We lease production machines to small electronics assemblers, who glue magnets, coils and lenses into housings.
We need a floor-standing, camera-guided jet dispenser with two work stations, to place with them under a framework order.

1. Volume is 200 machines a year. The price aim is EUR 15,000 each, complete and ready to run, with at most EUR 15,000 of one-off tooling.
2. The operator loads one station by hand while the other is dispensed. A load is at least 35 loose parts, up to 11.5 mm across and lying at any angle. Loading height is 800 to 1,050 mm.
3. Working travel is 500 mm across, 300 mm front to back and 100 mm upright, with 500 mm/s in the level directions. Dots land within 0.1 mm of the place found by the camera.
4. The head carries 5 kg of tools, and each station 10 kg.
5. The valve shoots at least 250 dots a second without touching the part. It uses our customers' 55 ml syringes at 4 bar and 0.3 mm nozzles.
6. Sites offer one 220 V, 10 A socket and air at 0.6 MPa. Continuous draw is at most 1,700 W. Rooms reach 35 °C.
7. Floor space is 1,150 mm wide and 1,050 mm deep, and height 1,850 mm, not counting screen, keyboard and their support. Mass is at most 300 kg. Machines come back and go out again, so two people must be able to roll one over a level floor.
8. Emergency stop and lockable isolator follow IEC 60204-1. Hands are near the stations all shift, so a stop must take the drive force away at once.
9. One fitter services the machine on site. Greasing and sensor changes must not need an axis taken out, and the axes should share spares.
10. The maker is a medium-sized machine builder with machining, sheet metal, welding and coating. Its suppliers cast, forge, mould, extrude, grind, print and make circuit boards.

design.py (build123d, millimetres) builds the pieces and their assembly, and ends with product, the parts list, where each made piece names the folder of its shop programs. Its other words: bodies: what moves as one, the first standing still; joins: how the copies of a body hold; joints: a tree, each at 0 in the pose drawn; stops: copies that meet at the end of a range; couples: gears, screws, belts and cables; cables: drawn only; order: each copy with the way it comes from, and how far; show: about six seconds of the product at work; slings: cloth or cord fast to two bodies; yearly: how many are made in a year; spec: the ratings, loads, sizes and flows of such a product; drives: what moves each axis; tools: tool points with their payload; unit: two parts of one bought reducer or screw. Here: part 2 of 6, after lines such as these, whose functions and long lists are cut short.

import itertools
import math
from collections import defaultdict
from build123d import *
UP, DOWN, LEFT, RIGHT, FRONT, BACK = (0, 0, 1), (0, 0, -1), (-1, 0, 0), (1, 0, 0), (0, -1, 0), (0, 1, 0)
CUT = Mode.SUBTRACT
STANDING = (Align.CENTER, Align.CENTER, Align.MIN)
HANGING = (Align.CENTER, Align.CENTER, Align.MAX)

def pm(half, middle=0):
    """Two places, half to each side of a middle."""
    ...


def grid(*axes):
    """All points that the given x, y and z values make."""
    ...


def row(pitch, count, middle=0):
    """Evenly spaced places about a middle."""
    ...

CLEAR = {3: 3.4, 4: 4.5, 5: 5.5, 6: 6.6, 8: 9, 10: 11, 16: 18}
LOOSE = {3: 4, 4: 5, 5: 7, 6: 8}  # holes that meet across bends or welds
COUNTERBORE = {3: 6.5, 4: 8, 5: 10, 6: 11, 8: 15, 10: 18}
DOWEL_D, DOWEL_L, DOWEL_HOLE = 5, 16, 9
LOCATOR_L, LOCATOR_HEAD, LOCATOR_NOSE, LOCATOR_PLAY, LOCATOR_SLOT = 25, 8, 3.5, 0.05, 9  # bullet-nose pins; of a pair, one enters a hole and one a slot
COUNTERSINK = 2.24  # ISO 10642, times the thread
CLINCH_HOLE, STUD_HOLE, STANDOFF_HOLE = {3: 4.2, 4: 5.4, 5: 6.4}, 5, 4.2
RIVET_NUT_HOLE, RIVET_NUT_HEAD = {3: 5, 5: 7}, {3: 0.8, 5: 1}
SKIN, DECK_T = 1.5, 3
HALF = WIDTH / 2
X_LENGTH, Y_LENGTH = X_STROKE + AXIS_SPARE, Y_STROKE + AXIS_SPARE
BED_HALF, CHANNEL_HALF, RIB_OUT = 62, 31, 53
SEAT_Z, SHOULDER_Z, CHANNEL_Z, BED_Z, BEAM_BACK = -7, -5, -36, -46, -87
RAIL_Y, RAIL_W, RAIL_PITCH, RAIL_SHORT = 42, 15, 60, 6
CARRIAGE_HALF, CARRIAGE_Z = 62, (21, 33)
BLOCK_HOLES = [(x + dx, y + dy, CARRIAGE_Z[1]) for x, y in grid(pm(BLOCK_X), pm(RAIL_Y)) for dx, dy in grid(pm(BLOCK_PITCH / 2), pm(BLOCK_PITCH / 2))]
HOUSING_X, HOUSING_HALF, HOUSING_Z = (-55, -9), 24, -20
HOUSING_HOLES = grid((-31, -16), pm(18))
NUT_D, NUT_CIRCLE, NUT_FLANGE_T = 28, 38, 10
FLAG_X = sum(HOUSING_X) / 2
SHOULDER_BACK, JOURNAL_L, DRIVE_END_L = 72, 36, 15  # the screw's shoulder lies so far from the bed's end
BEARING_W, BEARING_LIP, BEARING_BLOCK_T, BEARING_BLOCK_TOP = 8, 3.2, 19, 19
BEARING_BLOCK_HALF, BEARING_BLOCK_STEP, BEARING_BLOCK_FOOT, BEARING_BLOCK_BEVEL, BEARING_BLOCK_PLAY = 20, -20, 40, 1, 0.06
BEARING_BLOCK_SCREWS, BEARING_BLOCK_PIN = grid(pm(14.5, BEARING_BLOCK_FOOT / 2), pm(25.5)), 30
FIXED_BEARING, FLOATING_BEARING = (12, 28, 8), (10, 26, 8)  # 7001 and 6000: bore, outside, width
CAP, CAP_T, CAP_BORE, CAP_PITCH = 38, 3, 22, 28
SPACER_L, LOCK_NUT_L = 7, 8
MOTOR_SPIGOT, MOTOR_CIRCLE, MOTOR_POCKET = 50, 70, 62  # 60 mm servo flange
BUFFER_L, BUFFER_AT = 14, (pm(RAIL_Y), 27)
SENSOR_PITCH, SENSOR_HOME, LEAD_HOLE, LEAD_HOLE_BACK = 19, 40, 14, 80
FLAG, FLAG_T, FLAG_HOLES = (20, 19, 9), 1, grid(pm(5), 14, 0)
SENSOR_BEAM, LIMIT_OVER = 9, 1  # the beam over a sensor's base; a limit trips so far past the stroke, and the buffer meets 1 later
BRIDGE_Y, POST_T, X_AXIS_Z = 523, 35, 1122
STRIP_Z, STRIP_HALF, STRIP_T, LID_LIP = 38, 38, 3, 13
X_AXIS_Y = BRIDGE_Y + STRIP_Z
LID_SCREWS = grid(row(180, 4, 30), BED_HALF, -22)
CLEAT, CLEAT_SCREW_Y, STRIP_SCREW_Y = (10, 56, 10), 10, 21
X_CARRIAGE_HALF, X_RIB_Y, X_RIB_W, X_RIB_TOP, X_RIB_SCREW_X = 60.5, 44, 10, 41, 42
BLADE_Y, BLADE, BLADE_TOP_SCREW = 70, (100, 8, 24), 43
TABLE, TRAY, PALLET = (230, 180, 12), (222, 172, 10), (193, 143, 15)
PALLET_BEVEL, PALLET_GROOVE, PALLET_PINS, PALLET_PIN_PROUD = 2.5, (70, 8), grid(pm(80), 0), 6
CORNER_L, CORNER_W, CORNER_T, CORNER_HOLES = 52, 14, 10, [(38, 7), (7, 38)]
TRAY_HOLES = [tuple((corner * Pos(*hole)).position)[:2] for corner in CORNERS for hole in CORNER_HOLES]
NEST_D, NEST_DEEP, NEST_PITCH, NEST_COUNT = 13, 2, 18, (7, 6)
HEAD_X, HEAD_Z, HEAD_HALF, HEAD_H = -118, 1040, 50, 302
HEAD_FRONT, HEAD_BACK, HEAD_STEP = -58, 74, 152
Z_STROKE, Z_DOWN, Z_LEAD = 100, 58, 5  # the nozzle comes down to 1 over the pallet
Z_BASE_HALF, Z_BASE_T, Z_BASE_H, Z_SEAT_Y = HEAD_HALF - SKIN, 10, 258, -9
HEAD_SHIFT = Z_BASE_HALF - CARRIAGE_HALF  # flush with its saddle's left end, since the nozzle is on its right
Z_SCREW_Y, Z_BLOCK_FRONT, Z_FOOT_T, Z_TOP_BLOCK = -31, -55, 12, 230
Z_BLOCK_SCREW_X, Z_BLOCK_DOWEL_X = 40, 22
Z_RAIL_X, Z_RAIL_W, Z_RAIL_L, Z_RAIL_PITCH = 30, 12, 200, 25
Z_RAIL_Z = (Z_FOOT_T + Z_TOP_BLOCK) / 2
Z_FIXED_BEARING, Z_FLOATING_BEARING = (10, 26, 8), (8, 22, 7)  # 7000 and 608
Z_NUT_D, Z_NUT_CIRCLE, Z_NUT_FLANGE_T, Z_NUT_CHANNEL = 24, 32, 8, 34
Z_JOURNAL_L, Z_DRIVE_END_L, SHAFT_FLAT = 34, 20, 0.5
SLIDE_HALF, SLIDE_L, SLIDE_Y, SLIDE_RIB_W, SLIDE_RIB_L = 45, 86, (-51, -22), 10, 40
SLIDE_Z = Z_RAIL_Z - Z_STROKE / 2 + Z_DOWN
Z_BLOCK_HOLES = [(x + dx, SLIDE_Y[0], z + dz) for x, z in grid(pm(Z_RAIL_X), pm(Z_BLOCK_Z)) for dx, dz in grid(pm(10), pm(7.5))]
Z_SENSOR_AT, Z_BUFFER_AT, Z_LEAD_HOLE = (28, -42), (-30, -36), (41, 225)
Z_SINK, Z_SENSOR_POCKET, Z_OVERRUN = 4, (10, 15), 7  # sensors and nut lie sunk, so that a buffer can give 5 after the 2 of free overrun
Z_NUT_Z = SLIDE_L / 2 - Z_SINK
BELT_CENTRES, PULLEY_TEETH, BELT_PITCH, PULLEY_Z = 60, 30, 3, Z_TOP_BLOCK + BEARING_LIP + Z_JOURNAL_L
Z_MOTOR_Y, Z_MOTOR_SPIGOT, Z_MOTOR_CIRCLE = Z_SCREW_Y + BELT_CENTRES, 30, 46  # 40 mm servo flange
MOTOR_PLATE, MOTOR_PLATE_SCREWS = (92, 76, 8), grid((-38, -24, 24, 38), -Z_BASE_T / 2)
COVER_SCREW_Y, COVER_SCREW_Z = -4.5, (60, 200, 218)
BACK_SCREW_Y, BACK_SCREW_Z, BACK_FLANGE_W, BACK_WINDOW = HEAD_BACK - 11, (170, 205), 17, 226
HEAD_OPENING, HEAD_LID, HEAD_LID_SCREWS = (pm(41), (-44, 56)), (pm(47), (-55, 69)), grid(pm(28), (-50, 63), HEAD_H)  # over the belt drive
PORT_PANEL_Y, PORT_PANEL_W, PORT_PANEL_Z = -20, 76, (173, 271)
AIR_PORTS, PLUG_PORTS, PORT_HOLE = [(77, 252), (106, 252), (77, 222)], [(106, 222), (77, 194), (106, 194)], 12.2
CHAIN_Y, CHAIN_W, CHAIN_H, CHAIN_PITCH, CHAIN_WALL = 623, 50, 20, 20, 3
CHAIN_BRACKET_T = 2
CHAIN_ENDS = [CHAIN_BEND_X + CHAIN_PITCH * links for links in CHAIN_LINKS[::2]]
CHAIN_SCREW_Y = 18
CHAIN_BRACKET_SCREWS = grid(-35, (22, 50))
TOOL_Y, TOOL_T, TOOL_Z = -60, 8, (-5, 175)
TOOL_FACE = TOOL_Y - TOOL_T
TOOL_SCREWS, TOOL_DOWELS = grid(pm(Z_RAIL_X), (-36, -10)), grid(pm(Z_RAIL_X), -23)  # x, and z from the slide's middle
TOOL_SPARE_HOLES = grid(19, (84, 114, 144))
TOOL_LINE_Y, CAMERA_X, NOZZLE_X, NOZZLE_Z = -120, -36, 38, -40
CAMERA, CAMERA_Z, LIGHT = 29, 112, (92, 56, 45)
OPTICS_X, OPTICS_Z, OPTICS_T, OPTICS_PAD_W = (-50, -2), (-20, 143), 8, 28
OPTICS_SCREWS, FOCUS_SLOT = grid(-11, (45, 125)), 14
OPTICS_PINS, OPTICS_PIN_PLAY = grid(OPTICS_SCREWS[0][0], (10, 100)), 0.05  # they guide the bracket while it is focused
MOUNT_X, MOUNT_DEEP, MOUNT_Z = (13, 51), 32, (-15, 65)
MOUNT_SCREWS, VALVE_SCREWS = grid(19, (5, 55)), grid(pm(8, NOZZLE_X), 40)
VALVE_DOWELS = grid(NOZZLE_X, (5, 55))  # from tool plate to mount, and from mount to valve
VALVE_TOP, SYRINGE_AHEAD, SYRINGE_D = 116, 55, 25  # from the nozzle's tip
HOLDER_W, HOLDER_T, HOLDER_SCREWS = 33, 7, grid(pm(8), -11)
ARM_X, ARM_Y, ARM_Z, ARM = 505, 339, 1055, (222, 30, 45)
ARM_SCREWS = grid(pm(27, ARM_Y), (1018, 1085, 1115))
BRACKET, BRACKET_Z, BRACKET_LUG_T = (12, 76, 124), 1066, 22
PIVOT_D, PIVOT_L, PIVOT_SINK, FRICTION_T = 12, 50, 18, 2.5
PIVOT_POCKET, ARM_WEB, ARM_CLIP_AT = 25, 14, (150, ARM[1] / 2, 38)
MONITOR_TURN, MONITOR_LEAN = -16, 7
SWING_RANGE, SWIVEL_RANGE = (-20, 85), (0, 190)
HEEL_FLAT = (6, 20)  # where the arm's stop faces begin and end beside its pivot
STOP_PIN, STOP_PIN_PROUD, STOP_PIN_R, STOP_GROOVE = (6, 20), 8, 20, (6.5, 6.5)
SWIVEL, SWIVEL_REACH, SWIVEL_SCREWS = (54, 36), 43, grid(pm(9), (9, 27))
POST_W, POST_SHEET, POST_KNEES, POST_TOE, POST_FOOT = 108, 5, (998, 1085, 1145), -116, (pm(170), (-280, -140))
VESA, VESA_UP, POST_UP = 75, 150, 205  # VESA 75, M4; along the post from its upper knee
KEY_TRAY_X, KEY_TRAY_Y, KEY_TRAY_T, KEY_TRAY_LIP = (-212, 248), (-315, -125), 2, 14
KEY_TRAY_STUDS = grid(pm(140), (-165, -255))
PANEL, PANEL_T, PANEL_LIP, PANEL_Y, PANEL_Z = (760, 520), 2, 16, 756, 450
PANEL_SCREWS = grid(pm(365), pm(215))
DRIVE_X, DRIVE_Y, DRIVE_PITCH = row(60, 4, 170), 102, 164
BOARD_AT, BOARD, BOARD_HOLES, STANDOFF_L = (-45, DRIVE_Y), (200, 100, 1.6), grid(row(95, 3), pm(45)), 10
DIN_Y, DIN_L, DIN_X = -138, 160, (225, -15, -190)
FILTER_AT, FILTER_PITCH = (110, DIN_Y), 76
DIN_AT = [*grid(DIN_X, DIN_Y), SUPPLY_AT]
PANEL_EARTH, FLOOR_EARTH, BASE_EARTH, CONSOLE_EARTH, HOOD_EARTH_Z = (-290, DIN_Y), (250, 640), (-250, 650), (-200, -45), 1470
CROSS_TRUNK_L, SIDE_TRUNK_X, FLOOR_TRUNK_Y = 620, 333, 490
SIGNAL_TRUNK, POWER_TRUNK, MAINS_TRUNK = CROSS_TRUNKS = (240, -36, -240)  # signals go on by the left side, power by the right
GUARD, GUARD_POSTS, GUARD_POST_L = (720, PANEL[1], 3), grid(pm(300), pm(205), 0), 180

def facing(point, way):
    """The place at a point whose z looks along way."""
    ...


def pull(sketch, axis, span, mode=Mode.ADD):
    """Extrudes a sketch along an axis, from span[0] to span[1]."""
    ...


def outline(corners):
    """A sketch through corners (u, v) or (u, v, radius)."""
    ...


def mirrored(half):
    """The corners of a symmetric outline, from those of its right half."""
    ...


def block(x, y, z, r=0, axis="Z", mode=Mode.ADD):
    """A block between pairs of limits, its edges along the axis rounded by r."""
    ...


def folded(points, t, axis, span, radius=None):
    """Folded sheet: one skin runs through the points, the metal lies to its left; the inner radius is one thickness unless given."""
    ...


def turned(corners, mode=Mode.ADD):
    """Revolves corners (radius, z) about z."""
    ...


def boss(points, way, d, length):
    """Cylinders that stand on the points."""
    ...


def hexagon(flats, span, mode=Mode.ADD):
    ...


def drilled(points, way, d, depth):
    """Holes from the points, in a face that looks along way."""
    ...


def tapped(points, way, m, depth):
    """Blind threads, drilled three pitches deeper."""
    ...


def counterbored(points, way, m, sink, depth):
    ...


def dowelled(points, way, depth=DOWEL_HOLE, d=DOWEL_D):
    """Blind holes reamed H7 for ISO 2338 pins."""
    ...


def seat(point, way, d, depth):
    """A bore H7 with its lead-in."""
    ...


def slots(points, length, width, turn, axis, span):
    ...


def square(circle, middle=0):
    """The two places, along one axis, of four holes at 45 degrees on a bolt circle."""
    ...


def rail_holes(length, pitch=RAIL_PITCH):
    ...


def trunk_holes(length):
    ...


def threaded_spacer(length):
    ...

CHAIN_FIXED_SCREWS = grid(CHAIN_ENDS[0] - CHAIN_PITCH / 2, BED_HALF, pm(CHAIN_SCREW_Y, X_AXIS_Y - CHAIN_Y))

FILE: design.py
def make_bearing_block():
    """Holds the pair of angular contact bearings. The channel's flanks locate it sideways, a pin lengthways; its long foot keeps the thrust from tipping it."""
    foot_t = BEARING_BLOCK_STEP - CHANNEL_Z
    with BuildPart() as part:
        block((0, BEARING_BLOCK_FOOT), pm(CHANNEL_HALF - BEARING_BLOCK_PLAY / 2), (CHANNEL_Z, BEARING_BLOCK_STEP))
        chamfer(part.edges().group_by(Axis.Z)[0], BEARING_BLOCK_BEVEL)
        block((0, BEARING_BLOCK_T), pm(BEARING_BLOCK_HALF), (BEARING_BLOCK_STEP, BEARING_BLOCK_TOP))
        seat((BEARING_BLOCK_T, 0, 0), RIGHT, FIXED_BEARING[1], BEARING_BLOCK_T - BEARING_LIP)
        drilled([(BEARING_LIP, 0, 0)], RIGHT, FIXED_BEARING[1] - 4, BEARING_LIP)
        tapped(grid(BEARING_BLOCK_T, pm(CAP_PITCH / 2), pm(CAP_PITCH / 2)), RIGHT, 4, 10)
        drilled([(x, y, BEARING_BLOCK_STEP) for x, y in BEARING_BLOCK_SCREWS], UP, CLEAR[5], foot_t)
        drilled([(BEARING_BLOCK_PIN, 0, BEARING_BLOCK_STEP)], UP, DOWEL_D, foot_t)
    return part.part


def make_bearing_cap():
    """Clamps the outer rings, which stand 0.2 proud of their block."""
    with BuildPart() as cap:
        with BuildSketch():
            RectangleRounded(CAP, CAP, 5)
            Circle(CAP_BORE / 2, mode=CUT)
            with GridLocations(CAP_PITCH, CAP_PITCH, 2, 2):
                Circle(CLEAR[4] / 2, mode=CUT)
        extrude(amount=CAP_T)
    return cap.part


def spacer_diameters(journal):
    return journal + 0.2, journal + 4.5


def bearing_spacer(journal):
    bore, outside = spacer_diameters(journal)
    with BuildPart() as spacer:
        Cylinder(outside / 2, SPACER_L, align=STANDING)
        Hole(bore / 2)
    return spacer.part


def make_bearing_spacer():
    return bearing_spacer(FIXED_BEARING[0])


def make_z_bearing_spacer():
    return bearing_spacer(Z_FIXED_BEARING[0])


def make_nut_housing():
    with BuildPart() as housing:
        block(HOUSING_X, pm(HOUSING_HALF), (HOUSING_Z, CARRIAGE_Z[0]), 1, "X")
        seat((HOUSING_X[0], 0, 0), LEFT, NUT_D, HOUSING_X[1] - HOUSING_X[0])
        tapped(grid(HOUSING_X[0], square(NUT_CIRCLE), square(NUT_CIRCLE)), LEFT, 5, 12)
        tapped([(x, y, CARRIAGE_Z[0]) for x, y in HOUSING_HOLES], UP, 5, 11)
        tapped([(FLAG_X + x, -y, HOUSING_Z) for x, y, _ in FLAG_HOLES], DOWN, 3, 6)
    return housing.part


def sensor_flag(high):
    folded([(-FLAG_T / 2, high), (-FLAG_T / 2, 0), (FLAG[1], 0)], FLAG_T, "X", pm(FLAG[0] / 2))
    drilled(FLAG_HOLES, DOWN, CLEAR[3], FLAG_T)


def make_sensor_flag():
    with BuildPart() as flag:
        sensor_flag(FLAG[2])
    return flag.part


def make_z_sensor_flag():
    """It enters its sensor tip first; the tip is narrower than the sensor's pocket."""
    gap = (Z_TOP_BLOCK - Z_FOOT_T - SLIDE_L - Z_STROKE) / 2
    high = gap - LIMIT_OVER - SENSOR_BEAM + Z_SINK
    with BuildPart() as flag:
        sensor_flag(high)
        for side in (-1, 1):
            block((side * (Z_SENSOR_POCKET[0] / 2 - 1), side * FLAG[0]), pm(FLAG_T), (high - 2, high), mode=CUT)
    return flag.part


def carriage_plate(half):
    thick = CARRIAGE_Z[1] - CARRIAGE_Z[0]
    block(pm(CARRIAGE_HALF), pm(half), CARRIAGE_Z, 3)
    counterbored(BLOCK_HOLES, UP, 4, 4.5, thick)
    counterbored([(x, y, CARRIAGE_Z[1]) for x, y in HOUSING_HOLES], UP, 5, 5.5, thick)


def make_y_saddle():
    """Its two blades stand through the deck's slots; their tops are faced together, parallel to its underside."""
    with BuildPart() as saddle:
        carriage_plate(BLADE_Y + BLADE[1] / 2)
        for y in pm(BLADE_Y):
            block(pm(BLADE[0] / 2), pm(BLADE[1] / 2, y), (CARRIAGE_Z[1], CARRIAGE_Z[0] + BLADE[2]))
        tapped(grid(pm(BLADE_TOP_SCREW), pm(BLADE_Y), CARRIAGE_Z[0] + BLADE[2]), UP, 4, 10)
    return saddle.part


X_RIB_DOWELS = grid(HEAD_SHIFT, pm(X_RIB_Y), X_RIB_TOP)


def make_x_saddle():
    """Its two ribs reach out above and below the cover strip."""
    with BuildPart() as saddle:
        carriage_plate(X_CARRIAGE_HALF)
        for y in pm(X_RIB_Y):
            block(pm(Z_BASE_HALF, HEAD_SHIFT), pm(X_RIB_W / 2, y), (CARRIAGE_Z[1], X_RIB_TOP))
        tapped(grid(pm(X_RIB_SCREW_X, HEAD_SHIFT), pm(X_RIB_Y), X_RIB_TOP), UP, 5, 10)
        dowelled(X_RIB_DOWELS, UP)
    return saddle.part


def make_strip_cleat():
    with BuildPart() as cleat:
        block((0, CLEAT[0]), pm(CLEAT[1] / 2), pm(CLEAT[2] / 2))
        counterbored(grid(CLEAT[0], pm(CLEAT_SCREW_Y), 0), RIGHT, 3, 5, CLEAT[0])
        drilled(grid(CLEAT[0] / 2, pm(STRIP_SCREW_Y), CLEAT[2] / 2), UP, 3, CLEAT[2])  # M3
    return cleat.part


STRIP_SCREWS = grid(pm(X_LENGTH / 2 - CLEAT[0] / 2), pm(STRIP_SCREW_Y), STRIP_Z)


def make_cover_strip():
    with BuildPart() as strip:
        block(pm(X_LENGTH / 2 - 0.5), pm(STRIP_HALF), (STRIP_Z - STRIP_T, STRIP_Z), 1)
        drilled(STRIP_SCREWS, UP, LOOSE[3], STRIP_T)
    return strip.part


def make_beam_lid():
    top = BED_HALF + SKIN
    with BuildPart() as lid:
        folded([(top, BEAM_BACK), (top, STRIP_Z), (top - LID_LIP, STRIP_Z)], SKIN, "X", pm(X_LENGTH / 2 - 0.5))
        drilled(LID_SCREWS + CHAIN_FIXED_SCREWS, FRONT, CLEAR[4], SKIN)
    return lid.part


# ======== Tables
TABLE_SCREWS = grid(pm(BLADE_Y), pm(BLADE_TOP_SCREW), TABLE[2])


def make_table_plate():
    with BuildPart() as table:
        block(pm(TABLE[0] / 2), pm(TABLE[1] / 2), (0, TABLE[2]), 6)
        counterbored(TABLE_SCREWS, UP, 4, 4.5, TABLE[2])
        drilled([(x, y, TABLE[2]) for x, y in TRAY_HOLES], UP, 4, TABLE[2])  # M4
        dowelled([(x, y, TABLE[2]) for x, y in PALLET_PINS], UP, LOCATOR_L - TRAY[2] - PALLET_PIN_PROUD)
    return table.part


def make_tray():
    with BuildPart() as tray:
        block(pm(TRAY[0] / 2), pm(TRAY[1] / 2), (0, TRAY[2]), 3)
        drilled([(x, y, TRAY[2]) for x, y in TRAY_HOLES + PALLET_PINS], UP, CLEAR[5], TRAY[2])
    return tray.part


def make_corner_block():
    with BuildPart() as corner:
        pull(outline([(0, 0, 3), (CORNER_L, 0, 1), (CORNER_L, CORNER_W, 1), (CORNER_W, CORNER_W, 5), (CORNER_W, CORNER_L, 1), (0, CORNER_L, 1)]), "Z", (0, CORNER_T))
        counterbored([(x, y, CORNER_T) for x, y in CORNER_HOLES], UP, 4, 4.5, CORNER_T)
    return corner.part


def make_pallet():
    """Carries the parts in shallow nests. Its bevel leads it in between the corner blocks, and these lead it onto the table's two pins."""
    with BuildPart() as pallet:
        block(pm(PALLET[0] / 2), pm(PALLET[1] / 2), (0, PALLET[2]), 6)
        chamfer(pallet.edges().group_by(Axis.Z)[0], PALLET_BEVEL)
        drilled(grid(row(NEST_PITCH, NEST_COUNT[0]), row(NEST_PITCH, NEST_COUNT[1]), PALLET[2]), UP, NEST_D, NEST_DEEP)
        block(pm(PALLET_GROOVE[0] / 2), pm(PALLET[1] / 2), (0, PALLET_GROOVE[1]), mode=CUT)  # finger groove
        dowelled([(*PALLET_PINS[0], 0)], DOWN)
        slots(PALLET_PINS[1:], LOCATOR_SLOT, DOWEL_D, 0, "Z", (0, DOWEL_HOLE))
    return pallet.part


# ======== Head
Z_BLOCK_LEVELS = (Z_FOOT_T / 2, Z_TOP_BLOCK + BEARING_BLOCK_T / 2)
Z_BASE_DOWELS = [(x, -Z_BASE_T, z) for z in Z_BLOCK_LEVELS for x in pm(Z_BLOCK_DOWEL_X)]
Z_BASE_SCREWS = grid(pm(X_RIB_SCREW_X), Z_SEAT_Y, pm(X_RIB_Y, X_AXIS_Z - HEAD_Z))
Z_SADDLE_DOWELS = grid(0, -Z_BASE_T, pm(X_RIB_Y, X_AXIS_Z - HEAD_Z))


def make_z_base():
    with BuildPart() as base:
        block(pm(Z_BASE_HALF), (-Z_BASE_T, 0), (0, Z_BASE_H))
        for side in (-1, 1):
            block((side * (Z_RAIL_X - Z_RAIL_W / 2), side * (Z_BASE_HALF + 10)), (-Z_BASE_T, Z_SEAT_Y), (Z_FOOT_T, Z_TOP_BLOCK), 6, "Y", CUT)  # rail seat
            tapped(grid(side * Z_BASE_HALF, COVER_SCREW_Y, COVER_SCREW_Z), (side, 0, 0), 3, 8)
        drilled(grid(pm(Z_RAIL_X), Z_SEAT_Y, [Z_RAIL_Z + z for z in rail_holes(Z_RAIL_L, Z_RAIL_PITCH)]), FRONT, 3, Z_BASE_T)  # M3
        counterbored(Z_BASE_SCREWS, FRONT, 5, 5.5, Z_BASE_T)
        drilled(grid(pm(Z_BLOCK_SCREW_X), -Z_BASE_T, Z_BLOCK_LEVELS), FRONT, 5, Z_BASE_T)  # M5
        drilled(Z_BASE_DOWELS + Z_SADDLE_DOWELS, FRONT, DOWEL_D, Z_BASE_T)
        drilled([(Z_LEAD_HOLE[0], 0, Z_LEAD_HOLE[1])], BACK, 7, Z_BASE_T)  # sensor leads
        tapped([(x, y, Z_BASE_H) for x, y in MOTOR_PLATE_SCREWS], UP, 4, 10)
    return base.part


def z_end_block(thick, inner_z, inward):
    """A bearing block of the Z screw, with sensor and buffer on the face toward the slide."""
    block(pm(Z_BASE_HALF - 1), (Z_BLOCK_FRONT, -Z_BASE_T), (0, thick), 1)
    counterbored(grid(pm(Z_BLOCK_SCREW_X), Z_BLOCK_FRONT, thick / 2), FRONT, 5, 4.5, -Z_BLOCK_FRONT)
    dowelled(grid(pm(Z_BLOCK_DOWEL_X), -Z_BASE_T, thick / 2), BACK)
    floor = inner_z - Z_SINK * inward[2]
    block(pm(Z_SENSOR_POCKET[0] / 2, Z_SENSOR_AT[0]), (Z_BLOCK_FRONT - 10, Z_SENSOR_AT[1] + Z_SENSOR_POCKET[1]), (floor, inner_z), 4, mode=CUT)
    tapped(grid(Z_SENSOR_AT[0], pm(SENSOR_PITCH / 2, Z_SENSOR_AT[1]), floor), inward, 3, Z_FOOT_T - Z_SINK)
    tapped([(*Z_BUFFER_AT, inner_z)], inward, 6, Z_FOOT_T)


def make_z_top_block():
    with BuildPart() as part:
        z_end_block(BEARING_BLOCK_T, 0, DOWN)
        seat((0, Z_SCREW_Y, BEARING_BLOCK_T), UP, Z_FIXED_BEARING[1], BEARING_BLOCK_T - BEARING_LIP)
        drilled([(0, Z_SCREW_Y, BEARING_LIP)], UP, Z_FIXED_BEARING[1] - 4, BEARING_LIP)
        tapped(grid(pm(CAP_PITCH / 2), pm(CAP_PITCH / 2, Z_SCREW_Y), BEARING_BLOCK_T), UP, 4, 10)
    return part.part


def make_z_foot_block():
    with BuildPart() as part:
        z_end_block(Z_FOOT_T, Z_FOOT_T, UP)
        seat((0, Z_SCREW_Y, Z_FOOT_T), UP, Z_FLOATING_BEARING[1], Z_FLOATING_BEARING[2] + 2)
        drilled([(0, Z_SCREW_Y, Z_FOOT_T)], UP, Z_FLOATING_BEARING[1] - 4, Z_FOOT_T)
    return part.part


def make_z_slide():
    """Rides on four blocks, houses the ball nut, and reaches through the cover with two ribs."""
    low, high = pm(SLIDE_L / 2)
    with BuildPart() as slide:
        block(pm(SLIDE_HALF), SLIDE_Y, (low, high))
        block(pm(Z_NUT_D / 2 + 3.5), (SLIDE_Y[1], -Z_BASE_T - 2), (low, high))
        for x in pm(Z_RAIL_X):
            block(pm(SLIDE_RIB_W / 2, x), (TOOL_Y, SLIDE_Y[0]), (low, low + SLIDE_RIB_L))
        block(pm(Z_NUT_CHANNEL / 2), (SLIDE_Y[0], 0), (Z_NUT_Z, high), mode=CUT)
        seat((0, Z_SCREW_Y, Z_NUT_Z), UP, Z_NUT_D, 34)
        drilled([(0, Z_SCREW_Y, high)], UP, 14, SLIDE_L)
        tapped(grid(square(Z_NUT_CIRCLE), square(Z_NUT_CIRCLE, Z_SCREW_Y), Z_NUT_Z), UP, 4, 10)
        counterbored(Z_BLOCK_HOLES, FRONT, 3, 16, SLIDE_Y[1] - SLIDE_Y[0])
        tapped([(x, TOOL_Y, z) for x, z in TOOL_SCREWS], FRONT, 4, 10)
        dowelled([(x, TOOL_Y, z) for x, z in TOOL_DOWELS], FRONT)
        for z, way in ((low, DOWN), (high, UP)):
            tapped([(Z_SENSOR_AT[0] + x, Z_SENSOR_AT[1] + y, z) for x, y, _ in FLAG_HOLES], way, 3, 6)
    return slide.part


Z_MOTOR_SCREWS = list(zip(square(Z_MOTOR_CIRCLE), square(Z_MOTOR_CIRCLE, Z_MOTOR_Y)))


def make_z_motor_plate():
    """Slides on its four screws to tension the belt."""
    wide, deep, thick = MOTOR_PLATE
    with BuildPart() as plate:
        block(pm(wide / 2), (-Z_BASE_T - 1, deep - Z_BASE_T - 1), (0, thick), 3)
        seat((0, Z_MOTOR_Y, 0), DOWN, Z_MOTOR_SPIGOT, thick)
        drilled([(x, y, 0) for x, y in Z_MOTOR_SCREWS + CHAIN_BRACKET_SCREWS], DOWN, 4, thick)  # M4
        slots(MOTOR_PLATE_SCREWS, CLEAR[4] + 3, CLEAR[4], 90, "Z", (0, thick))
    return plate.part


HEAD_Y = X_AXIS_Y - X_RIB_TOP
CHAIN_MOVING_SCREWS = grid(CHAIN_ENDS[1] - CHAIN_PITCH / 2 - HEAD_X, pm(CHAIN_SCREW_Y, CHAIN_Y - HEAD_Y))


def make_chain_bracket():
    near, far = pm(CHAIN_W / 2, CHAIN_Y - HEAD_Y)
    left, right, end = *pm(10, CHAIN_BRACKET_SCREWS[0][0]), CHAIN_ENDS[1] - HEAD_X
    with BuildPart() as bracket:
        pull(outline([(left, 12, 2), (right, 12, 2), (right, near, 2), (end, near, 2), (end, far, 2), (left, far, 2)]), "Z", (-CHAIN_BRACKET_T, 0))
        drilled([(x, y, 0) for x, y in CHAIN_BRACKET_SCREWS + CHAIN_MOVING_SCREWS], UP, CLEAR[4], CHAIN_BRACKET_T)
    return bracket.part


def make_head_cover():
    rib_top = SLIDE_Z + Z_STROKE - Z_DOWN - SLIDE_L / 2 + SLIDE_RIB_L
    with BuildPart() as cover:
        folded([(-HEAD_HALF, HEAD_BACK), (-HEAD_HALF, HEAD_FRONT), (HEAD_HALF, HEAD_FRONT), (HEAD_HALF, 0)], SKIN, "Z", (0, HEAD_H))
        block(pm(HEAD_HALF), (0, HEAD_BACK + 10), (-10, HEAD_STEP), 2, "X", CUT)  # steps round the beam
        for x in pm(Z_RAIL_X):
            block(pm(SLIDE_RIB_W / 2 + 1.5, x), pm(SKIN, HEAD_FRONT), (-10, rib_top + Z_OVERRUN + 1), 1, "Y", CUT)
        drilled(grid(HEAD_HALF, COVER_SCREW_Y, COVER_SCREW_Z) + grid(HEAD_HALF, BACK_SCREW_Y, BACK_SCREW_Z), RIGHT, LOOSE[3], 2 * HEAD_HALF)
    return cover.part


def make_head_top():
    """Welded into the cover; it folds down to close the right side, and at the back as far as the chain bracket."""
    with BuildPart() as top:
        pull(outline(mirrored([(Z_BASE_HALF, HEAD_FRONT + SKIN, SKIN), (Z_BASE_HALF, -SKIN)])), "Z", (HEAD_H - SKIN, HEAD_H))
        folded([(HEAD_BACK, Z_BASE_H + 2), (HEAD_BACK, HEAD_H), (-SKIN, HEAD_H)], SKIN, "X", (-Z_BASE_HALF, HEAD_HALF - 2.5 * SKIN))
        folded([(HEAD_HALF, HEAD_STEP), (HEAD_HALF, HEAD_H), (0, HEAD_H)], SKIN, "Y", (0, HEAD_BACK - 2.5 * SKIN))
        drilled(grid(HEAD_HALF, BACK_SCREW_Y, BACK_SCREW_Z), RIGHT, LOOSE[3], SKIN)
        block(*HEAD_OPENING, (HEAD_H - SKIN, HEAD_H), 6, mode=CUT)
        drilled(HEAD_LID_SCREWS, UP, CLINCH_HOLE[3], SKIN)
    return top.part


def make_head_lid():
    """Opens belt, pulleys and the motor plate's screws while the cover stays on."""
    with BuildPart() as lid:
        block(*HEAD_LID, (HEAD_H, HEAD_H + SKIN), 4)
        drilled(HEAD_LID_SCREWS, DOWN, CLEAR[3], SKIN)
    return lid.part


def make_head_back():
    front = HEAD_BACK - BACK_FLANGE_W
    with BuildPart() as back:
        folded([(Z_BASE_HALF, front), (Z_BASE_HALF, HEAD_BACK), (-Z_BASE_HALF, HEAD_BACK), (-Z_BASE_HALF, front)], SKIN, "Z", (HEAD_STEP, BACK_WINDOW))
        drilled(grid(Z_BASE_HALF, BACK_SCREW_Y, BACK_SCREW_Z), RIGHT, CLINCH_HOLE[3], 2 * Z_BASE_HALF)
    return back.part


def make_connector_panel():
    with BuildPart() as panel:
        folded([(HEAD_HALF, 2), (HEAD_HALF, PORT_PANEL_Y), (HEAD_HALF + PORT_PANEL_W, PORT_PANEL_Y)], SKIN, "Z", PORT_PANEL_Z)
        drilled([(x, PORT_PANEL_Y, z) for x, z in AIR_PORTS + PLUG_PORTS], FRONT, PORT_HOLE, SKIN)
        drilled(grid(HEAD_HALF, COVER_SCREW_Y, COVER_SCREW_Z[1:]), LEFT, CLEAR[3], SKIN)
    return panel.part


TOOL_PLATE_DOWELS = [(x, TOOL_FACE, SLIDE_Z + z) for x, z in TOOL_DOWELS] + [(x, TOOL_FACE, z) for x, z in VALVE_DOWELS + OPTICS_PINS]


def make_tool_plate():
    with BuildPart() as plate:
        block(pm(HEAD_HALF), (TOOL_FACE, TOOL_Y), TOOL_Z, 2, "Y")
        counterbored([(x, TOOL_FACE, SLIDE_Z + z) for x, z in TOOL_SCREWS], FRONT, 4, 4.5, TOOL_T)
        drilled([(x, TOOL_FACE, z) for x, z in OPTICS_SCREWS + MOUNT_SCREWS + TOOL_SPARE_HOLES], FRONT, 4, TOOL_T)  # M4
        drilled(TOOL_PLATE_DOWELS, FRONT, DOWEL_D, TOOL_T)
    return plate.part


CAMERA_SCREWS = grid(CAMERA_X, TOOL_LINE_Y + CAMERA / 2, pm(10, CAMERA_Z + CAMERA / 2))
LIGHT_SCREWS = grid(CAMERA_X, TOOL_LINE_Y + LIGHT[1] / 2, pm(10))
CAMERA_GRIP, LIGHT_GRIP = 12, 10


def make_optics_bracket():
    """Keeps camera and light on one axis; its slots set the focus."""
    pad_x = pm(OPTICS_PAD_W / 2, CAMERA_X)
    with BuildPart() as bracket:
        block(OPTICS_X, (TOOL_FACE - OPTICS_T, TOOL_FACE), OPTICS_Z)
        block(pad_x, (CAMERA_SCREWS[0][1], TOOL_FACE), (CAMERA_Z - 2, OPTICS_Z[1]))
        block(pad_x, (LIGHT_SCREWS[0][1], TOOL_FACE), (OPTICS_Z[0], CAMERA_Z - 2))
        for points, m, grip in ((CAMERA_SCREWS, 3, CAMERA_GRIP), (LIGHT_SCREWS, 4, LIGHT_GRIP)):
            depth = TOOL_FACE - points[0][1]
            counterbored([(x, TOOL_FACE, z) for x, _, z in points], BACK, m, depth - grip, depth)
        slots(OPTICS_SCREWS, FOCUS_SLOT, CLEAR[4], 90, "Y", (TOOL_FACE - OPTICS_T, TOOL_FACE))
        slots(OPTICS_PINS, FOCUS_SLOT + 1, DOWEL_D + OPTICS_PIN_PLAY, 90, "Y", (TOOL_FACE - OPTICS_T, TOOL_FACE))
    return bracket.part


def make_valve_mount():
    face = TOOL_FACE - MOUNT_DEEP
    with BuildPart() as mount:
        block(MOUNT_X, (face, TOOL_FACE), MOUNT_Z, 2, "Y")
        counterbored([(x, face, z) for x, z in MOUNT_SCREWS], FRONT, 4, 14, MOUNT_DEEP)
        tapped([(x, face, z) for x, z in VALVE_SCREWS], FRONT, 3, 7)
        drilled([(x, face, z) for x, z in VALVE_DOWELS], FRONT, DOWEL_D, MOUNT_DEEP)
    return mount.part


def make_syringe_holder():
    with BuildPart() as holder:
        pull(outline(mirrored([(HOLDER_W / 2, -SYRINGE_AHEAD - HOLDER_W / 2, HOLDER_W / 2 - 2), (HOLDER_W / 2, -6.5, 1)])), "Z", (0, HOLDER_T))
        drilled([(0, -SYRINGE_AHEAD, HOLDER_T)], UP, SYRINGE_D + 0.5, HOLDER_T)
        drilled([(x, y, HOLDER_T) for x, y in HOLDER_SCREWS], UP, CLEAR[3], HOLDER_T)
        drilled([(-HOLDER_W / 2, -SYRINGE_AHEAD, HOLDER_T / 2)], LEFT, 3, HOLDER_W / 2)  # M3, for the thumb screw
    return holder.part


# ======== Monitor arm
def make_arm_bracket():
    lug_top, reach = ARM_Z - FRICTION_T - BRACKET_Z, ARM_X - HALF
    with BuildPart() as bracket:
        block((0, BRACKET[0]), pm(BRACKET[1] / 2), pm(BRACKET[2] / 2), 4, "X")
        block((BRACKET[0], reach + ARM[1] / 2), pm(ARM[1] / 2), (lug_top - BRACKET_LUG_T, lug_top))
        drilled([(0, y - ARM_Y, z - BRACKET_Z) for y, z in ARM_SCREWS], LEFT, 5, BRACKET[0])  # M5
        seat((reach, 0, lug_top - BRACKET_LUG_T), DOWN, PIVOT_D, BRACKET_LUG_T)
    return bracket.part


def pivot_bore(point, way, sink, depth):
    """A pocket for a pivot's head or nut, and the bore for its shoulder."""
    drilled([point], way, PIVOT_POCKET, sink)
    seat(Vector(point) - Vector(way) * sink, way, PIVOT_D, depth)


def heel_flat(swing, side):
    """The corners of the face that lies on the bracket's plate when the arm has swung so far."""
    return [(*tuple(Vector(HALF + BRACKET[0] - ARM_X, side * aside).rotate(Axis.Z, -swing))[:2], 3) for aside in HEEL_FLAT]


def make_monitor_arm():
    """Two flats on its heel end its swing; a pin in its far end runs in the swivel block's groove."""
    length, wide, high = ARM
    half = wide / 2
    with BuildPart() as arm:
        pull(outline([(length, -half), (length, half), (wide, half, 10), *heel_flat(SWING_RANGE[1], 1)[::-1], (-half - 1, half, half),
                      *heel_flat(SWING_RANGE[0], -1), (half, -half, 10)]), "Z", (0, high))
        boss([(length, 0, 0)], UP, wide, high)
        dowelled([(length - STOP_PIN_R, 0, high)], UP, STOP_PIN[1] - STOP_PIN_PROUD, STOP_PIN[0])
        for point, way in (((0, 0, high), UP), ((length, 0, 0), DOWN)):
            pivot_bore(point, way, PIVOT_SINK, high)
        tapped([ARM_CLIP_AT], BACK, 4, 10)
        block((wide, length - wide), pm(wide / 2 - 4), (0, high - ARM_WEB), 8, mode=CUT)  # hollow underside
    return arm.part


def make_swivel_block():
    wide, high = SWIVEL
    with BuildPart() as swivel:
        pull(outline(mirrored([(wide / 2, -SWIVEL_REACH, 1), (wide / 2, wide / 2, 20)])), "Z", (0, high))
        with BuildSketch():  # its two ends meet the arm's pin
            start, end = (180 - MONITOR_TURN - turn for turn in reversed(SWIVEL_RANGE))
            play = math.degrees((STOP_GROOVE[0] - STOP_PIN[0]) / 2 / STOP_PIN_R)
            SlotArc(Edge.make_circle(STOP_PIN_R, start_angle=start + play, end_angle=end - play), STOP_GROOVE[0])
        extrude(amount=STOP_GROOVE[1], mode=CUT)
        pivot_bore((0, 0, high), UP, high - BRACKET_LUG_T, high)
        tapped([(x, -SWIVEL_REACH, z) for x, z in SWIVEL_SCREWS], FRONT, 5, 13)
    return swivel.part


POST_FACE = -SWIVEL_REACH - POST_SHEET
VESA_FACE = Pos(0, POST_FACE, POST_KNEES[2]) * Rot(90 - MONITOR_LEAN, 0, 0) * Pos(0, VESA_UP, 0)
SWIVEL_Z = ARM_Z + ARM[2] + FRICTION_T


def make_monitor_post():
    lean = math.radians(MONITOR_LEAN)
    foot = POST_KNEES[0] + POST_SHEET
    top = (POST_FACE + POST_UP * math.sin(lean), POST_KNEES[2] + POST_UP * math.cos(lean))
    with BuildPart() as post:
        folded([top, (POST_FACE, POST_KNEES[2]), (POST_FACE, POST_KNEES[1]), (POST_TOE, foot), (POST_FOOT[1][0], foot)], POST_SHEET, "X", pm(POST_W / 2), 2 * POST_SHEET)
        block(*POST_FOOT, (POST_KNEES[0], foot), 10)  # spreads under the tray
        with BuildSketch(Plane(VESA_FACE)):
            with GridLocations(VESA, VESA, 2, 2):
                Circle(CLEAR[4] / 2)
        extrude(amount=-POST_SHEET, mode=CUT)
        drilled([(x, POST_FACE, SWIVEL_Z + z) for x, z in SWIVEL_SCREWS], FRONT, CLEAR[5], POST_SHEET)
        drilled([(x, y, foot) for x, y in KEY_TRAY_STUDS], UP, CLEAR[5], POST_SHEET)
    return post.part

def make_keyboard_tray():
    with BuildPart() as tray:
        folded([(KEY_TRAY_Y[0], KEY_TRAY_LIP), (KEY_TRAY_Y[0], 0), (KEY_TRAY_Y[1], 0)], KEY_TRAY_T, "X", KEY_TRAY_X)
        fillet(tray.edges().filter_by(Axis.Z).group_by(Axis.Y)[-1], 10)
        drilled([(x, y, 0) for x, y in KEY_TRAY_STUDS], DOWN, STUD_HOLE, KEY_TRAY_T)
    return tray.part


# ======== Electrics
DRIVE_SCREWS = grid(DRIVE_X, pm(DRIVE_PITCH / 2, DRIVE_Y), 0)
FILTER_SCREWS = grid(FILTER_AT[0], pm(FILTER_PITCH / 2, FILTER_AT[1]), 0)
DIN_SCREWS = [(x, y, 0) for middle, y in DIN_AT for x in pm(DIN_L / 2 - 12, middle)]
TRUNK_SCREWS = grid(trunk_holes(CROSS_TRUNK_L), CROSS_TRUNKS, 0) + grid(pm(SIDE_TRUNK_X), trunk_holes(PANEL[1]), 0)


def make_electrical_panel():
    half = PANEL[0] / 2
    with BuildPart() as panel:
        folded([(-half, PANEL_LIP), (-half, -PANEL_T), (half, -PANEL_T), (half, PANEL_LIP)], PANEL_T, "Y", pm(PANEL[1] / 2))
        drilled([(x, y, 0) for x, y in PANEL_SCREWS], UP, LOOSE[5], PANEL_T)
        drilled(DRIVE_SCREWS + FILTER_SCREWS + DIN_SCREWS + TRUNK_SCREWS, UP, CLINCH_HOLE[4], PANEL_T)
        drilled([(BOARD_AT[0] + x, BOARD_AT[1] + y, 0) for x, y in BOARD_HOLES], UP, STANDOFF_HOLE, PANEL_T)
        drilled([(*PANEL_EARTH, 0), *GUARD_POSTS], UP, STUD_HOLE, PANEL_T)
    return panel.part


def make_panel_guard():
    """Parts the mains from the computer's space; it comes off only with a key."""
    with BuildPart() as guard:
        block(pm(GUARD[0] / 2), pm(GUARD[1] / 2), (0, GUARD[2]), 10)
        drilled(GUARD_POSTS, DOWN, CLEAR[6], GUARD[2])
    return guard.part


def make_guard_post():
    return threaded_spacer(GUARD_POST_L)


def make_interface_board():
    with BuildPart() as board:
        block(pm(BOARD[0] / 2), pm(BOARD[1] / 2), (0, BOARD[2]))
        drilled([(x, y, 0) for x, y in BOARD_HOLES], DOWN, 3.2, BOARD[2])
    return board.part


# ======== Standard parts
def make_cap_screw(m, length):  # ISO 4762
    head, key = {3: (5.5, 2.5), 4: (7, 3), 5: (8.5, 4), 6: (10, 5), 8: (13, 6), 10: (16, 8)}[m]
    with BuildPart() as screw:
        turned([(0, -length), (0.4 * m, -length), (m / 2, 0.1 * m - length), (m / 2, 0), (head / 2, 0), (head / 2, 0.9 * m), (head / 2 - 0.1 * m, m), (0, m)])
        hexagon(key, (0.45 * m, m), CUT)
    return screw.part


def make_button_screw(m, length):  # ISO 7380
    head, high, key = {3: (5.7, 1.65, 2), 4: (7.6, 2.2, 2.5), 5: (9.5, 2.75, 3)}[m]
    with BuildPart() as screw:
        turned([(0, -length), (0.4 * m, -length), (m / 2, 0.1 * m - length), (m / 2, 0), (head / 2, 0), (head / 2, 0.2 * high), (0.38 * head, 0.7 * high), (0.22 * head, high), (0, high)])
        hexagon(key, (0.4 * high, high), CUT)
    return screw.part


def make_countersunk_screw(m, length):  # ISO 10642
    head = COUNTERSINK * m / 2
    with BuildPart() as screw:
        turned([(0, -length), (0.4 * m, -length), (m / 2, 0.1 * m - length), (m / 2, m / 2 - head), (head, 0), (0, 0)])
        hexagon(2, (-1.1, 0), CUT)
    return screw.part


THUMB_SCREW_L = 6


def make_thumb_screw():  # DIN 653 M3
    with BuildPart() as screw:
        turned([(0, -THUMB_SCREW_L), (1.2, -THUMB_SCREW_L), (1.5, 0.3 - THUMB_SCREW_L), (1.5, 0), (6, 0, 0.5), (6, 2.5, 0.5), (0, 2.5)])
    return screw.part


def make_hexagon_bolt():  # ISO 4017 M8x12
    with BuildPart() as bolt:
        turned([(0, -12), (3.2, -12), (4, -11.2), (4, 0), (0, 0)])
        hexagon(13, (0, 5.3))
    return bolt.part


def make_insert_nut(m, flats, high, over_all):  # ISO 7040
    with BuildPart() as nut:
        hexagon(flats, (0, high))
        turned([(0, high), (0.47 * flats, high), (0.4 * flats, over_all), (0, over_all)])
        Hole(m / 2)
    return nut.part


def make_nut(m, flats, high):  # ISO 4032, ISO 4035, DIN 929
    with BuildPart() as nut:
        hexagon(flats, (0, high))
        Hole(m / 2)
    return nut.part


def make_ring(bore, outside, high):
    """Washers and standoffs."""
    with BuildPart() as ring:
        Cylinder(outside / 2, high, align=STANDING)
        Hole(bore / 2)
    return ring.part


def raceway(land, width):
    return [(land, 0.3 * width), (land - 0.8, 0.5 * width), (land, 0.7 * width)]


def make_inner_ring(bore, outside, width):
    land = bore / 2 + 0.16 * (outside - bore)
    with BuildPart() as ring:
        turned([(bore / 2, 0), (land, 0), *raceway(land, width), (land, width), (bore / 2, width)])
    return ring.part


def make_outer_ring(bore, outside, width):
    """With the balls and shields, which lie back from its faces."""
    inner, shield = bore / 2 + 0.16 * (outside - bore) + 0.05, outside / 2 - 0.16 * (outside - bore)
    with BuildPart() as ring:
        turned([(inner, 0.3), (shield, 0.3), (shield, 0), (outside / 2, 0), (outside / 2, width), (shield, width), (shield, width - 0.3), (inner, width - 0.3),
                *raceway(inner, width)[::-1]])
    return ring.part


def make_diamond_pin():
    """A locating pin; its shank leaves room for retaining compound, and its upper half is relieved along x."""
    r, half = DOWEL_D / 2, DOWEL_L / 2
    with BuildPart() as pin:
        turned([(0, 0), (r - 0.2, 0), (r - 0.015, 0.8), (r - 0.015, half - 0.5), (r, half), (r, DOWEL_L - 1.5), (r - 0.4, DOWEL_L), (0, DOWEL_L)])
        for side in (-1, 1):
            pull(outline([(side * x, side * y) for x, y in ((0.5, -3), (3, -3), (3, 3), (0.5, 3), (1.8, 0))]), "Z", (half, DOWEL_L), CUT)
    return pin.part


def make_pin(d, length):  # ISO 2338 dowels and clinch studs
    with BuildPart() as pin:
        Cylinder(d / 2, length, align=STANDING)
        chamfer(pin.edges().sort_by(Axis.Z)[-1], 0.5)
    return pin.part


def make_locating_pin():
    """Its shank is pressed into a hole H7; its head has play there, and a bullet nose."""
    shank, head, neck = DOWEL_D / 2 + 0.01, (DOWEL_D - LOCATOR_PLAY) / 2, LOCATOR_L - LOCATOR_HEAD
    with BuildPart() as pin:
        turned([(0, 0), (shank - 0.3, 0), (shank, 1), (shank, neck - 0.5), (head, neck), (head, LOCATOR_L - LOCATOR_NOSE, 3), (1, LOCATOR_L, 0.8), (0, LOCATOR_L)])
    return pin.part


def make_clinch_nut(m, outside, high):
    shank = CLINCH_HOLE[m] / 2
    with BuildPart() as nut:
        turned([(m / 2, -0.9), (shank, -0.9), (shank, 0), (outside / 2, 0), (outside / 2, high), (m / 2, high)])
    return nut.part


def make_rivet_nut(m, head, neck, length):
    body, high = RIVET_NUT_HOLE[m] / 2, RIVET_NUT_HEAD[m]
    with BuildPart() as nut:
        turned([(m / 2, -length), (body, -length), (body, 0), (head / 2, 0), (head / 2, high), (m / 2 + 0.3, high), (m / 2 + 0.3, -neck), (m / 2, -neck)])
    return nut.part


RING_T, RING_NECK, RING_BARREL, RING_SLEEVE = 0.8, 7.3, (4, 4.8), (4.9, 10.5)
RING_WIRE = (RING_NECK + RING_SLEEVE[1], 0, RING_BARREL[0] / 2)


def make_ring_terminal():
    with BuildPart() as ring:
        with BuildSketch():
            Circle(4.75)
            Rectangle(RING_NECK - 0.2, 3.4, align=(Align.MIN, Align.CENTER))
            Circle(2.65, mode=CUT)
        extrude(amount=RING_T)
        with BuildSketch(facing((RING_NECK - RING_T, 0, RING_WIRE[2]), RIGHT)):
            Circle(RING_BARREL[0] / 2)
            Circle(RING_BARREL[0] / 2 - RING_T, mode=CUT)
        extrude(amount=RING_BARREL[1])
    return ring.part


def make_ring_terminal_sleeve():
    with BuildPart() as sleeve:
        boss([RING_WIRE], LEFT, *RING_SLEEVE)
        fillet(sleeve.edges().sort_by(Axis.X)[-1], 0.2)
        drilled([RING_WIRE], RIGHT, RING_BARREL[0] + 0.06, RING_SLEEVE[1])
    return sleeve.part


P_CLIPS = {10: dict(wide=10, band=1.2, screw=13, end=18, hole=4.4), 16: dict(wide=12, band=1.4, screw=16, end=22, hole=5.3),
           25: dict(wide=12, band=1.4, screw=20.5, end=26.5, hole=5.3)}


def clip_middle(d):
    return 0, 0, d / 2 + P_CLIPS[d]["band"]


def clip_grip(d):
    return 2 * P_CLIPS[d]["band"] + 0.2


def make_p_clip(d):
    """The cables run along y, the screw stands toward x."""
    wide, band, screw, end, hole = P_CLIPS[d].values()
    loop, bend, middle, upper = (d + band) / 2, 1 + band / 2, clip_middle(d)[2], clip_grip(d) - band / 2
    fall = math.degrees(math.asin((middle - upper - bend) / (loop + bend)))
    knee = (loop + bend) * math.cos(math.radians(fall))
    with BuildPart() as clip:
        with BuildLine(Plane.XZ) as path:
            Line((end, band / 2), (0, band / 2))
            CenterArc((0, middle), loop, -90, -270 - fall)
            CenterArc((knee, upper + bend), bend, 180 - fall, 90 + fall)
            Line((knee, upper), (end, upper))
        with BuildSketch(facing((end, 0, band / 2), LEFT)):
            Rectangle(wide, band)
        sweep(path=path.line)
        drilled([(screw, 0, 0)], DOWN, hole, 5)
        fillet(clip.edges().filter_by(Axis.Z).group_by(Axis.X)[-1], 0.4 * wide)
    return clip.part


def make_lead_clip():
    with BuildPart() as clip:
        pull(outline([(-9, 0), (9, 0), (9, 1), (-5, 1), (-5, 4.5), (5, 4.5), (5, 2), (6, 2), (6, 5.5), (-6, 5.5), (-6, 1), (-9, 1)]), "X", pm(7))
    return clip.part


def make_shoulder_screw():  # ISO 7379
    shoulder = PIVOT_D / 2 - 0.02
    with BuildPart() as screw:
        turned([(0, -16), (5, -16), (5, -3), (4, -3), (4, 0), (shoulder, 0), (shoulder, PIVOT_L), (9, PIVOT_L), (9, PIVOT_L + 8), (0, PIVOT_L + 8)])
        hexagon(6, (PIVOT_L + 3, PIVOT_L + 8), CUT)
    return screw.part


def make_circlip(groove, thick):  # DIN 471
    with BuildPart() as clip:
        with BuildSketch():
            with Locations((0, 0.3)):
                Circle(groove / 2 + 1.6)
            Circle(groove / 2, mode=CUT)
            Rectangle(2, groove, align=(Align.CENTER, Align.MAX), mode=CUT)
        extrude(amount=thick)
    return clip.part


def make_grommet(hole, sheet):
    bore, rim = 0.4 * hole, hole / 2 + 2.5
    with BuildPart() as grommet:
        turned([(bore, 2, 1), (rim, 2, 1), (rim, 0), (hole / 2, 0), (hole / 2, -sheet), (hole / 2 + 1, -sheet), (hole / 2 - 1, -sheet - 4), (bore, -sheet - 4, 1)])
    return grommet.part


# ======== Bought drive parts, to their catalogue sizes
GUIDES = {15: dict(high=15, waist=11, pitch=RAIL_PITCH, hole=4.5, head=7.5, sink=5.3, top=28, gap=4.3, wide=34, long=61.4, steel=39.4, holes=(26, 26), m=4, deep=5),
          12: dict(high=8, waist=10, pitch=Z_RAIL_PITCH, hole=3.5, head=6, sink=4.5, top=13, gap=3, wide=27, long=34.7, steel=21.7, holes=(15, 20), m=3, deep=3.5)}


def rail_section(size, play=0):
    wide, waist, high = size / 2 + play, GUIDES[size]["waist"] / 2 + play, GUIDES[size]["high"]
    return outline(mirrored([(wide, 0), (wide, 0.45 * high), (waist, 0.58 * high), (waist, 0.68 * high), (wide, 0.8 * high), (wide, high + play)]))


def make_rail(size, length):
    guide = GUIDES[size]
    with BuildPart() as rail:
        pull(rail_section(size), "X", pm(length / 2))
        with Locations(*grid(rail_holes(length, guide["pitch"]), 0, guide["high"])):
            CounterBoreHole(guide["hole"] / 2, guide["head"] / 2, guide["sink"])
    return rail.part


def guide_holes(size):
    return grid(*[pm(pitch / 2) for pitch in GUIDES[size]["holes"]], GUIDES[size]["top"])


def grease_nipple(point, way):
    """The short cup type, for a needle gun."""
    with BuildSketch(mode=Mode.PRIVATE) as collar:
        RegularPolygon(3.5, 6, major_radius=False)
    extrude(facing(point, way) * collar.sketch, amount=3)
    boss([point], way, 5, 5)
    drilled([Vector(point) + Vector(way) * 5], way, 2, 1.5)


def make_rail_block(size):
    guide = GUIDES[size]
    with BuildPart() as part:
        block(pm(guide["steel"] / 2), pm(guide["wide"] / 2), (guide["gap"], guide["top"]))
        block(pm(guide["long"] / 2), pm(guide["wide"] / 2 - 0.5), (guide["gap"], guide["top"] - 1))  # end caps with wipers
        pull(rail_section(size, 0.05), "X", pm(guide["long"] / 2), CUT)
        drilled(guide_holes(size), UP, guide["m"], guide["deep"])
        if size == RAIL_W:
            grease_nipple((guide["long"] / 2, 0, guide["top"] - 5.5), RIGHT)
    return part.part


def shaft_flats(r, span, ways):
    """A flat for each of a pulley's set screws."""
    with Locations(*[facing(Vector(way) * (r - SHAFT_FLAT) + (0, 0, sum(span) / 2), way) for way in ways]):
        Box(2 * r, span[1] - span[0], SHAFT_FLAT + 1, align=STANDING, mode=CUT)


def make_ball_screw(d, thread, fixed, floating, clip, journal_l=JOURNAL_L, end_l=DRIVE_END_L, flats=()):
    """Its shoulder for the fixed bearing lies on z = 0, the ball thread above it."""
    journal, drive, tail, groove = fixed[0] / 2, fixed[0] / 2 - 1, floating[0] / 2, thread + floating[2]
    low = -journal_l - end_l
    with BuildPart() as screw:
        turned([(0, low), (drive - 0.5, low), (drive, low + 0.5), (drive, -journal_l), (journal, -journal_l), (journal, 0), (d / 2, 0), (d / 2, thread), (tail, thread),
                (tail, groove), (tail - 0.2, groove), (tail - 0.2, groove + clip + 0.1), (tail, groove + clip + 0.1), (tail, groove + 2.5), (tail - 0.5, groove + 3), (0, groove + 3)])
        if flats:
            shaft_flats(drive, pm(3, -journal_l - SET_SCREW_Z), flats)
    return screw.part


def make_ball_nut(d, body, length, flange, flats, thick, circle):
    """Its flange seats on z = 0, its body stands above."""
    with BuildPart() as nut:
        Cylinder(flange / 2, thick, align=HANGING)
        Box(flange, flats, thick, align=HANGING, mode=Mode.INTERSECT)
        Cylinder(body / 2 - 0.02, length - thick, align=STANDING)
        chamfer(nut.edges().sort_by(Axis.Z)[-1], 0.8)
        Hole(d / 2 + 0.2)
        drilled(grid(square(circle), square(circle), 0), UP, CLEAR[5 if d > 12 else 4], thick)
        if body == NUT_D:
            grease_nipple((circle / 2, 0, -thick), DOWN)
    return nut.part


def make_lock_nut(m):
    with BuildPart() as nut:
        block(pm(m / 2 + 3.5), pm(m / 2 + 3.5), (0, LOCK_NUT_L), 4)
        Hole(m / 2)
    return nut.part


COUPLING_L, COUPLING_SCREWS = 34, grid(11, 5, (6, 28))


def make_coupling():
    """Disc coupling with two slit clamp hubs, bores 10 and 14."""
    with BuildPart() as coupling:
        turned([(5, 0), (16, 0), (16, 12), (13, 12), (13, 14), (16, 14), (16, 20), (13, 20), (13, 22), (16, 22), (16, COUPLING_L), (7, COUPLING_L), (7, 16), (5, 16)])
        for span in ((0, 12), (22, COUPLING_L)):
            block((0, 16), pm(0.5), span, mode=CUT)
        drilled([(x, 16, z) for x, _, z in COUPLING_SCREWS], BACK, 6, 11)
        drilled(COUPLING_SCREWS, BACK, CLEAR[3], 5)
        drilled(COUPLING_SCREWS, BACK, 3, 12)
    return coupling.part


SERVOS = {"X": dict(side=60, long=93, spigot=MOTOR_SPIGOT, circle=MOTOR_CIRCLE, m=5, flange=7, shaft=14, out=30, core=32),
          "Y": dict(side=60, long=74, spigot=MOTOR_SPIGOT, circle=MOTOR_CIRCLE, m=5, flange=7, shaft=14, out=30, core=32),
          "Z": dict(side=40, long=100, spigot=Z_MOTOR_SPIGOT, circle=Z_MOTOR_CIRCLE, m=4, flange=5, shaft=8, out=25, core=20)}
ENCODER_L, BRAKE_L = 18, 28


def servo_length(axis):
    """From the flange to the back of the stator."""
    return SERVOS[axis]["long"] - ENCODER_L - BRAKE_L * (axis == "Z")


def servo_shell(axis, span):
    """The square section, fluted at its corners for the flange screws."""
    servo = SERVOS[axis]
    half, flute = servo["side"] / 2, square(servo["circle"])[1] - COUNTERBORE[servo["m"]] / 2
    pull(outline(mirrored([(flute, -half), (flute, -flute, 4), (half, -flute), (half, flute), (flute, flute, 4), (flute, half)])), "Z", span)


def make_servo_stator(axis):
    servo, back = SERVOS[axis], -servo_length(axis)
    half = servo["side"] / 2
    with BuildPart() as stator:
        block(pm(half), pm(half), (-servo["flange"], 0), servo["side"] / 10)
        servo_shell(axis, (back, -servo["flange"]))
        boss([(0, 0, 0)], UP, servo["spigot"] - 0.03, 3)
        block(pm(8), (half, half + 10), (back + 2, back + 18), 2, "Y")  # power plug
        drilled(grid(square(servo["circle"]), square(servo["circle"]), 0), UP, CLEAR[servo["m"]], servo["flange"])
        drilled([(0, 0, 3)], UP, servo["shaft"] + 0.1, 3 - back)
        drilled([(0, 0, -12)], UP, servo["core"] + 1, -back - 20)
    return stator.part


def make_servo_rotor(axis):
    servo, back = SERVOS[axis], -servo_length(axis)
    shaft, core = servo["shaft"] / 2, servo["core"] / 2
    with BuildPart() as rotor:
        turned([(0, ENCODER_L + 1 - servo["long"]), (shaft, ENCODER_L + 1 - servo["long"]), (shaft, back + 8.5), (core, back + 8.5), (core, -12.5), (shaft, -12.5),
                (shaft, servo["out"] - 0.5), (shaft - 0.5, servo["out"]), (0, servo["out"])])
        if axis == "Z":
            shaft_flats(shaft, pm(3, PULLEY_Z + SET_SCREW_Z - Z_BASE_H), (LEFT, BACK))
    return rotor.part


def make_servo_encoder(axis):
    back, half = -SERVOS[axis]["long"], SERVOS[axis]["side"] / 2
    with BuildPart() as encoder:
        servo_shell(axis, (back, back + ENCODER_L))
        chamfer(encoder.faces().sort_by(Axis.Z)[0].edges(), 2)
        block(pm(7), (half, half + 10), (back + 3, back + 15), 2, "Y")  # signal plug
    return encoder.part


def make_servo_brake():
    with BuildPart() as brake:
        servo_shell("Z", (-servo_length("Z") - BRAKE_L, -servo_length("Z")))
        drilled([(0, 0, -servo_length("Z"))], UP, SERVOS["Z"]["shaft"] + 0.1, BRAKE_L)
    return brake.part


PULLEY_R = PULLEY_TEETH * BELT_PITCH / (2 * math.pi) - 0.38  # over the teeth, HTD 3M
SET_SCREW_Z, BELT_Z = 3.75, 9.35  # from the hub's end


def make_pulley(flanged):
    """The motor's has the flanges that guide the belt; the screw's has none, so that the belt slides onto it."""
    with BuildPart() as pulley:
        turned([(4, 0), (10, 0), (10, 7.5), (PULLEY_R, 7.5), (PULLEY_R, 20.2), (4, 20.2)])
        with BuildSketch(Plane.XY.offset(7.5)):
            with PolarLocations(PULLEY_R, PULLEY_TEETH):
                SlotOverall(2.56, 1.9)
        extrude(amount=12.7, mode=CUT)
        for low in (7.5, 19) * flanged:
            turned([(10, low), (16, low), (16, low + 1.2), (10, low + 1.2)])
        for x, y, _ in (RIGHT, BACK):
            drilled([(10 * x, 10 * y, SET_SCREW_Z)], (x, y, 0), 4, 7)
    return pulley.part


def make_set_screw():  # ISO 4026 M4x5
    with BuildPart() as screw:
        Cylinder(2, 5, align=HANGING)
        chamfer(screw.edges().sort_by(Axis.Z)[0], 0.5)
        hexagon(2, (-2, 0), CUT)
    return screw.part


def make_belt():
    with BuildPart() as belt:
        with BuildSketch():
            SlotCenterToCenter(BELT_CENTRES, 2 * PULLEY_R + 2.4, rotation=90)
            SlotCenterToCenter(BELT_CENTRES, 2 * PULLEY_R, rotation=90, mode=CUT)
        extrude(amount=9)
    return belt.part


def make_slot_sensor():
    with BuildPart() as sensor:
        block(pm(3.5), pm(13), (0, 3), 3)
        block(pm(3.5), pm(6.5), (0, 12))
        block(pm(3.5), pm(3), (3, 12), mode=CUT)
        drilled(grid(0, pm(SENSOR_PITCH / 2), 3), UP, CLEAR[3], 3)
    return sensor.part


def make_buffer(d, m, stud):
    with BuildPart() as buffer:
        turned([(0, -stud), (m / 2, -stud), (m / 2, 0), (d / 2, 0), (d / 2 - 1, BUFFER_L, 1), (0, BUFFER_L)])
    return buffer.part


CHAIN_PIN = 6


def make_chain_end():
    """The bracket that the head drags along, open below."""
    with BuildPart() as end:
        Box(CHAIN_PITCH, CHAIN_W, CHAIN_H)
        block(pm(CHAIN_PITCH / 2), pm(CHAIN_W / 2 - CHAIN_WALL), (-CHAIN_H / 2, CHAIN_H / 2 - CHAIN_WALL), mode=CUT)
        for y in pm(CHAIN_W / 2 + 1):  # cheeks that snap over the last link's pins
            block((-1.4 * CHAIN_PITCH, CHAIN_PITCH / 2), pm(1, y), pm(CHAIN_H / 2 - 1), 4, "Y")
        drilled([(-CHAIN_PITCH, CHAIN_W, 0)], BACK, CHAIN_PIN, 2 * CHAIN_W)
        drilled(grid(0, pm(CHAIN_SCREW_Y), CHAIN_H / 2), UP, CLEAR[4], CHAIN_WALL)
    return end.part
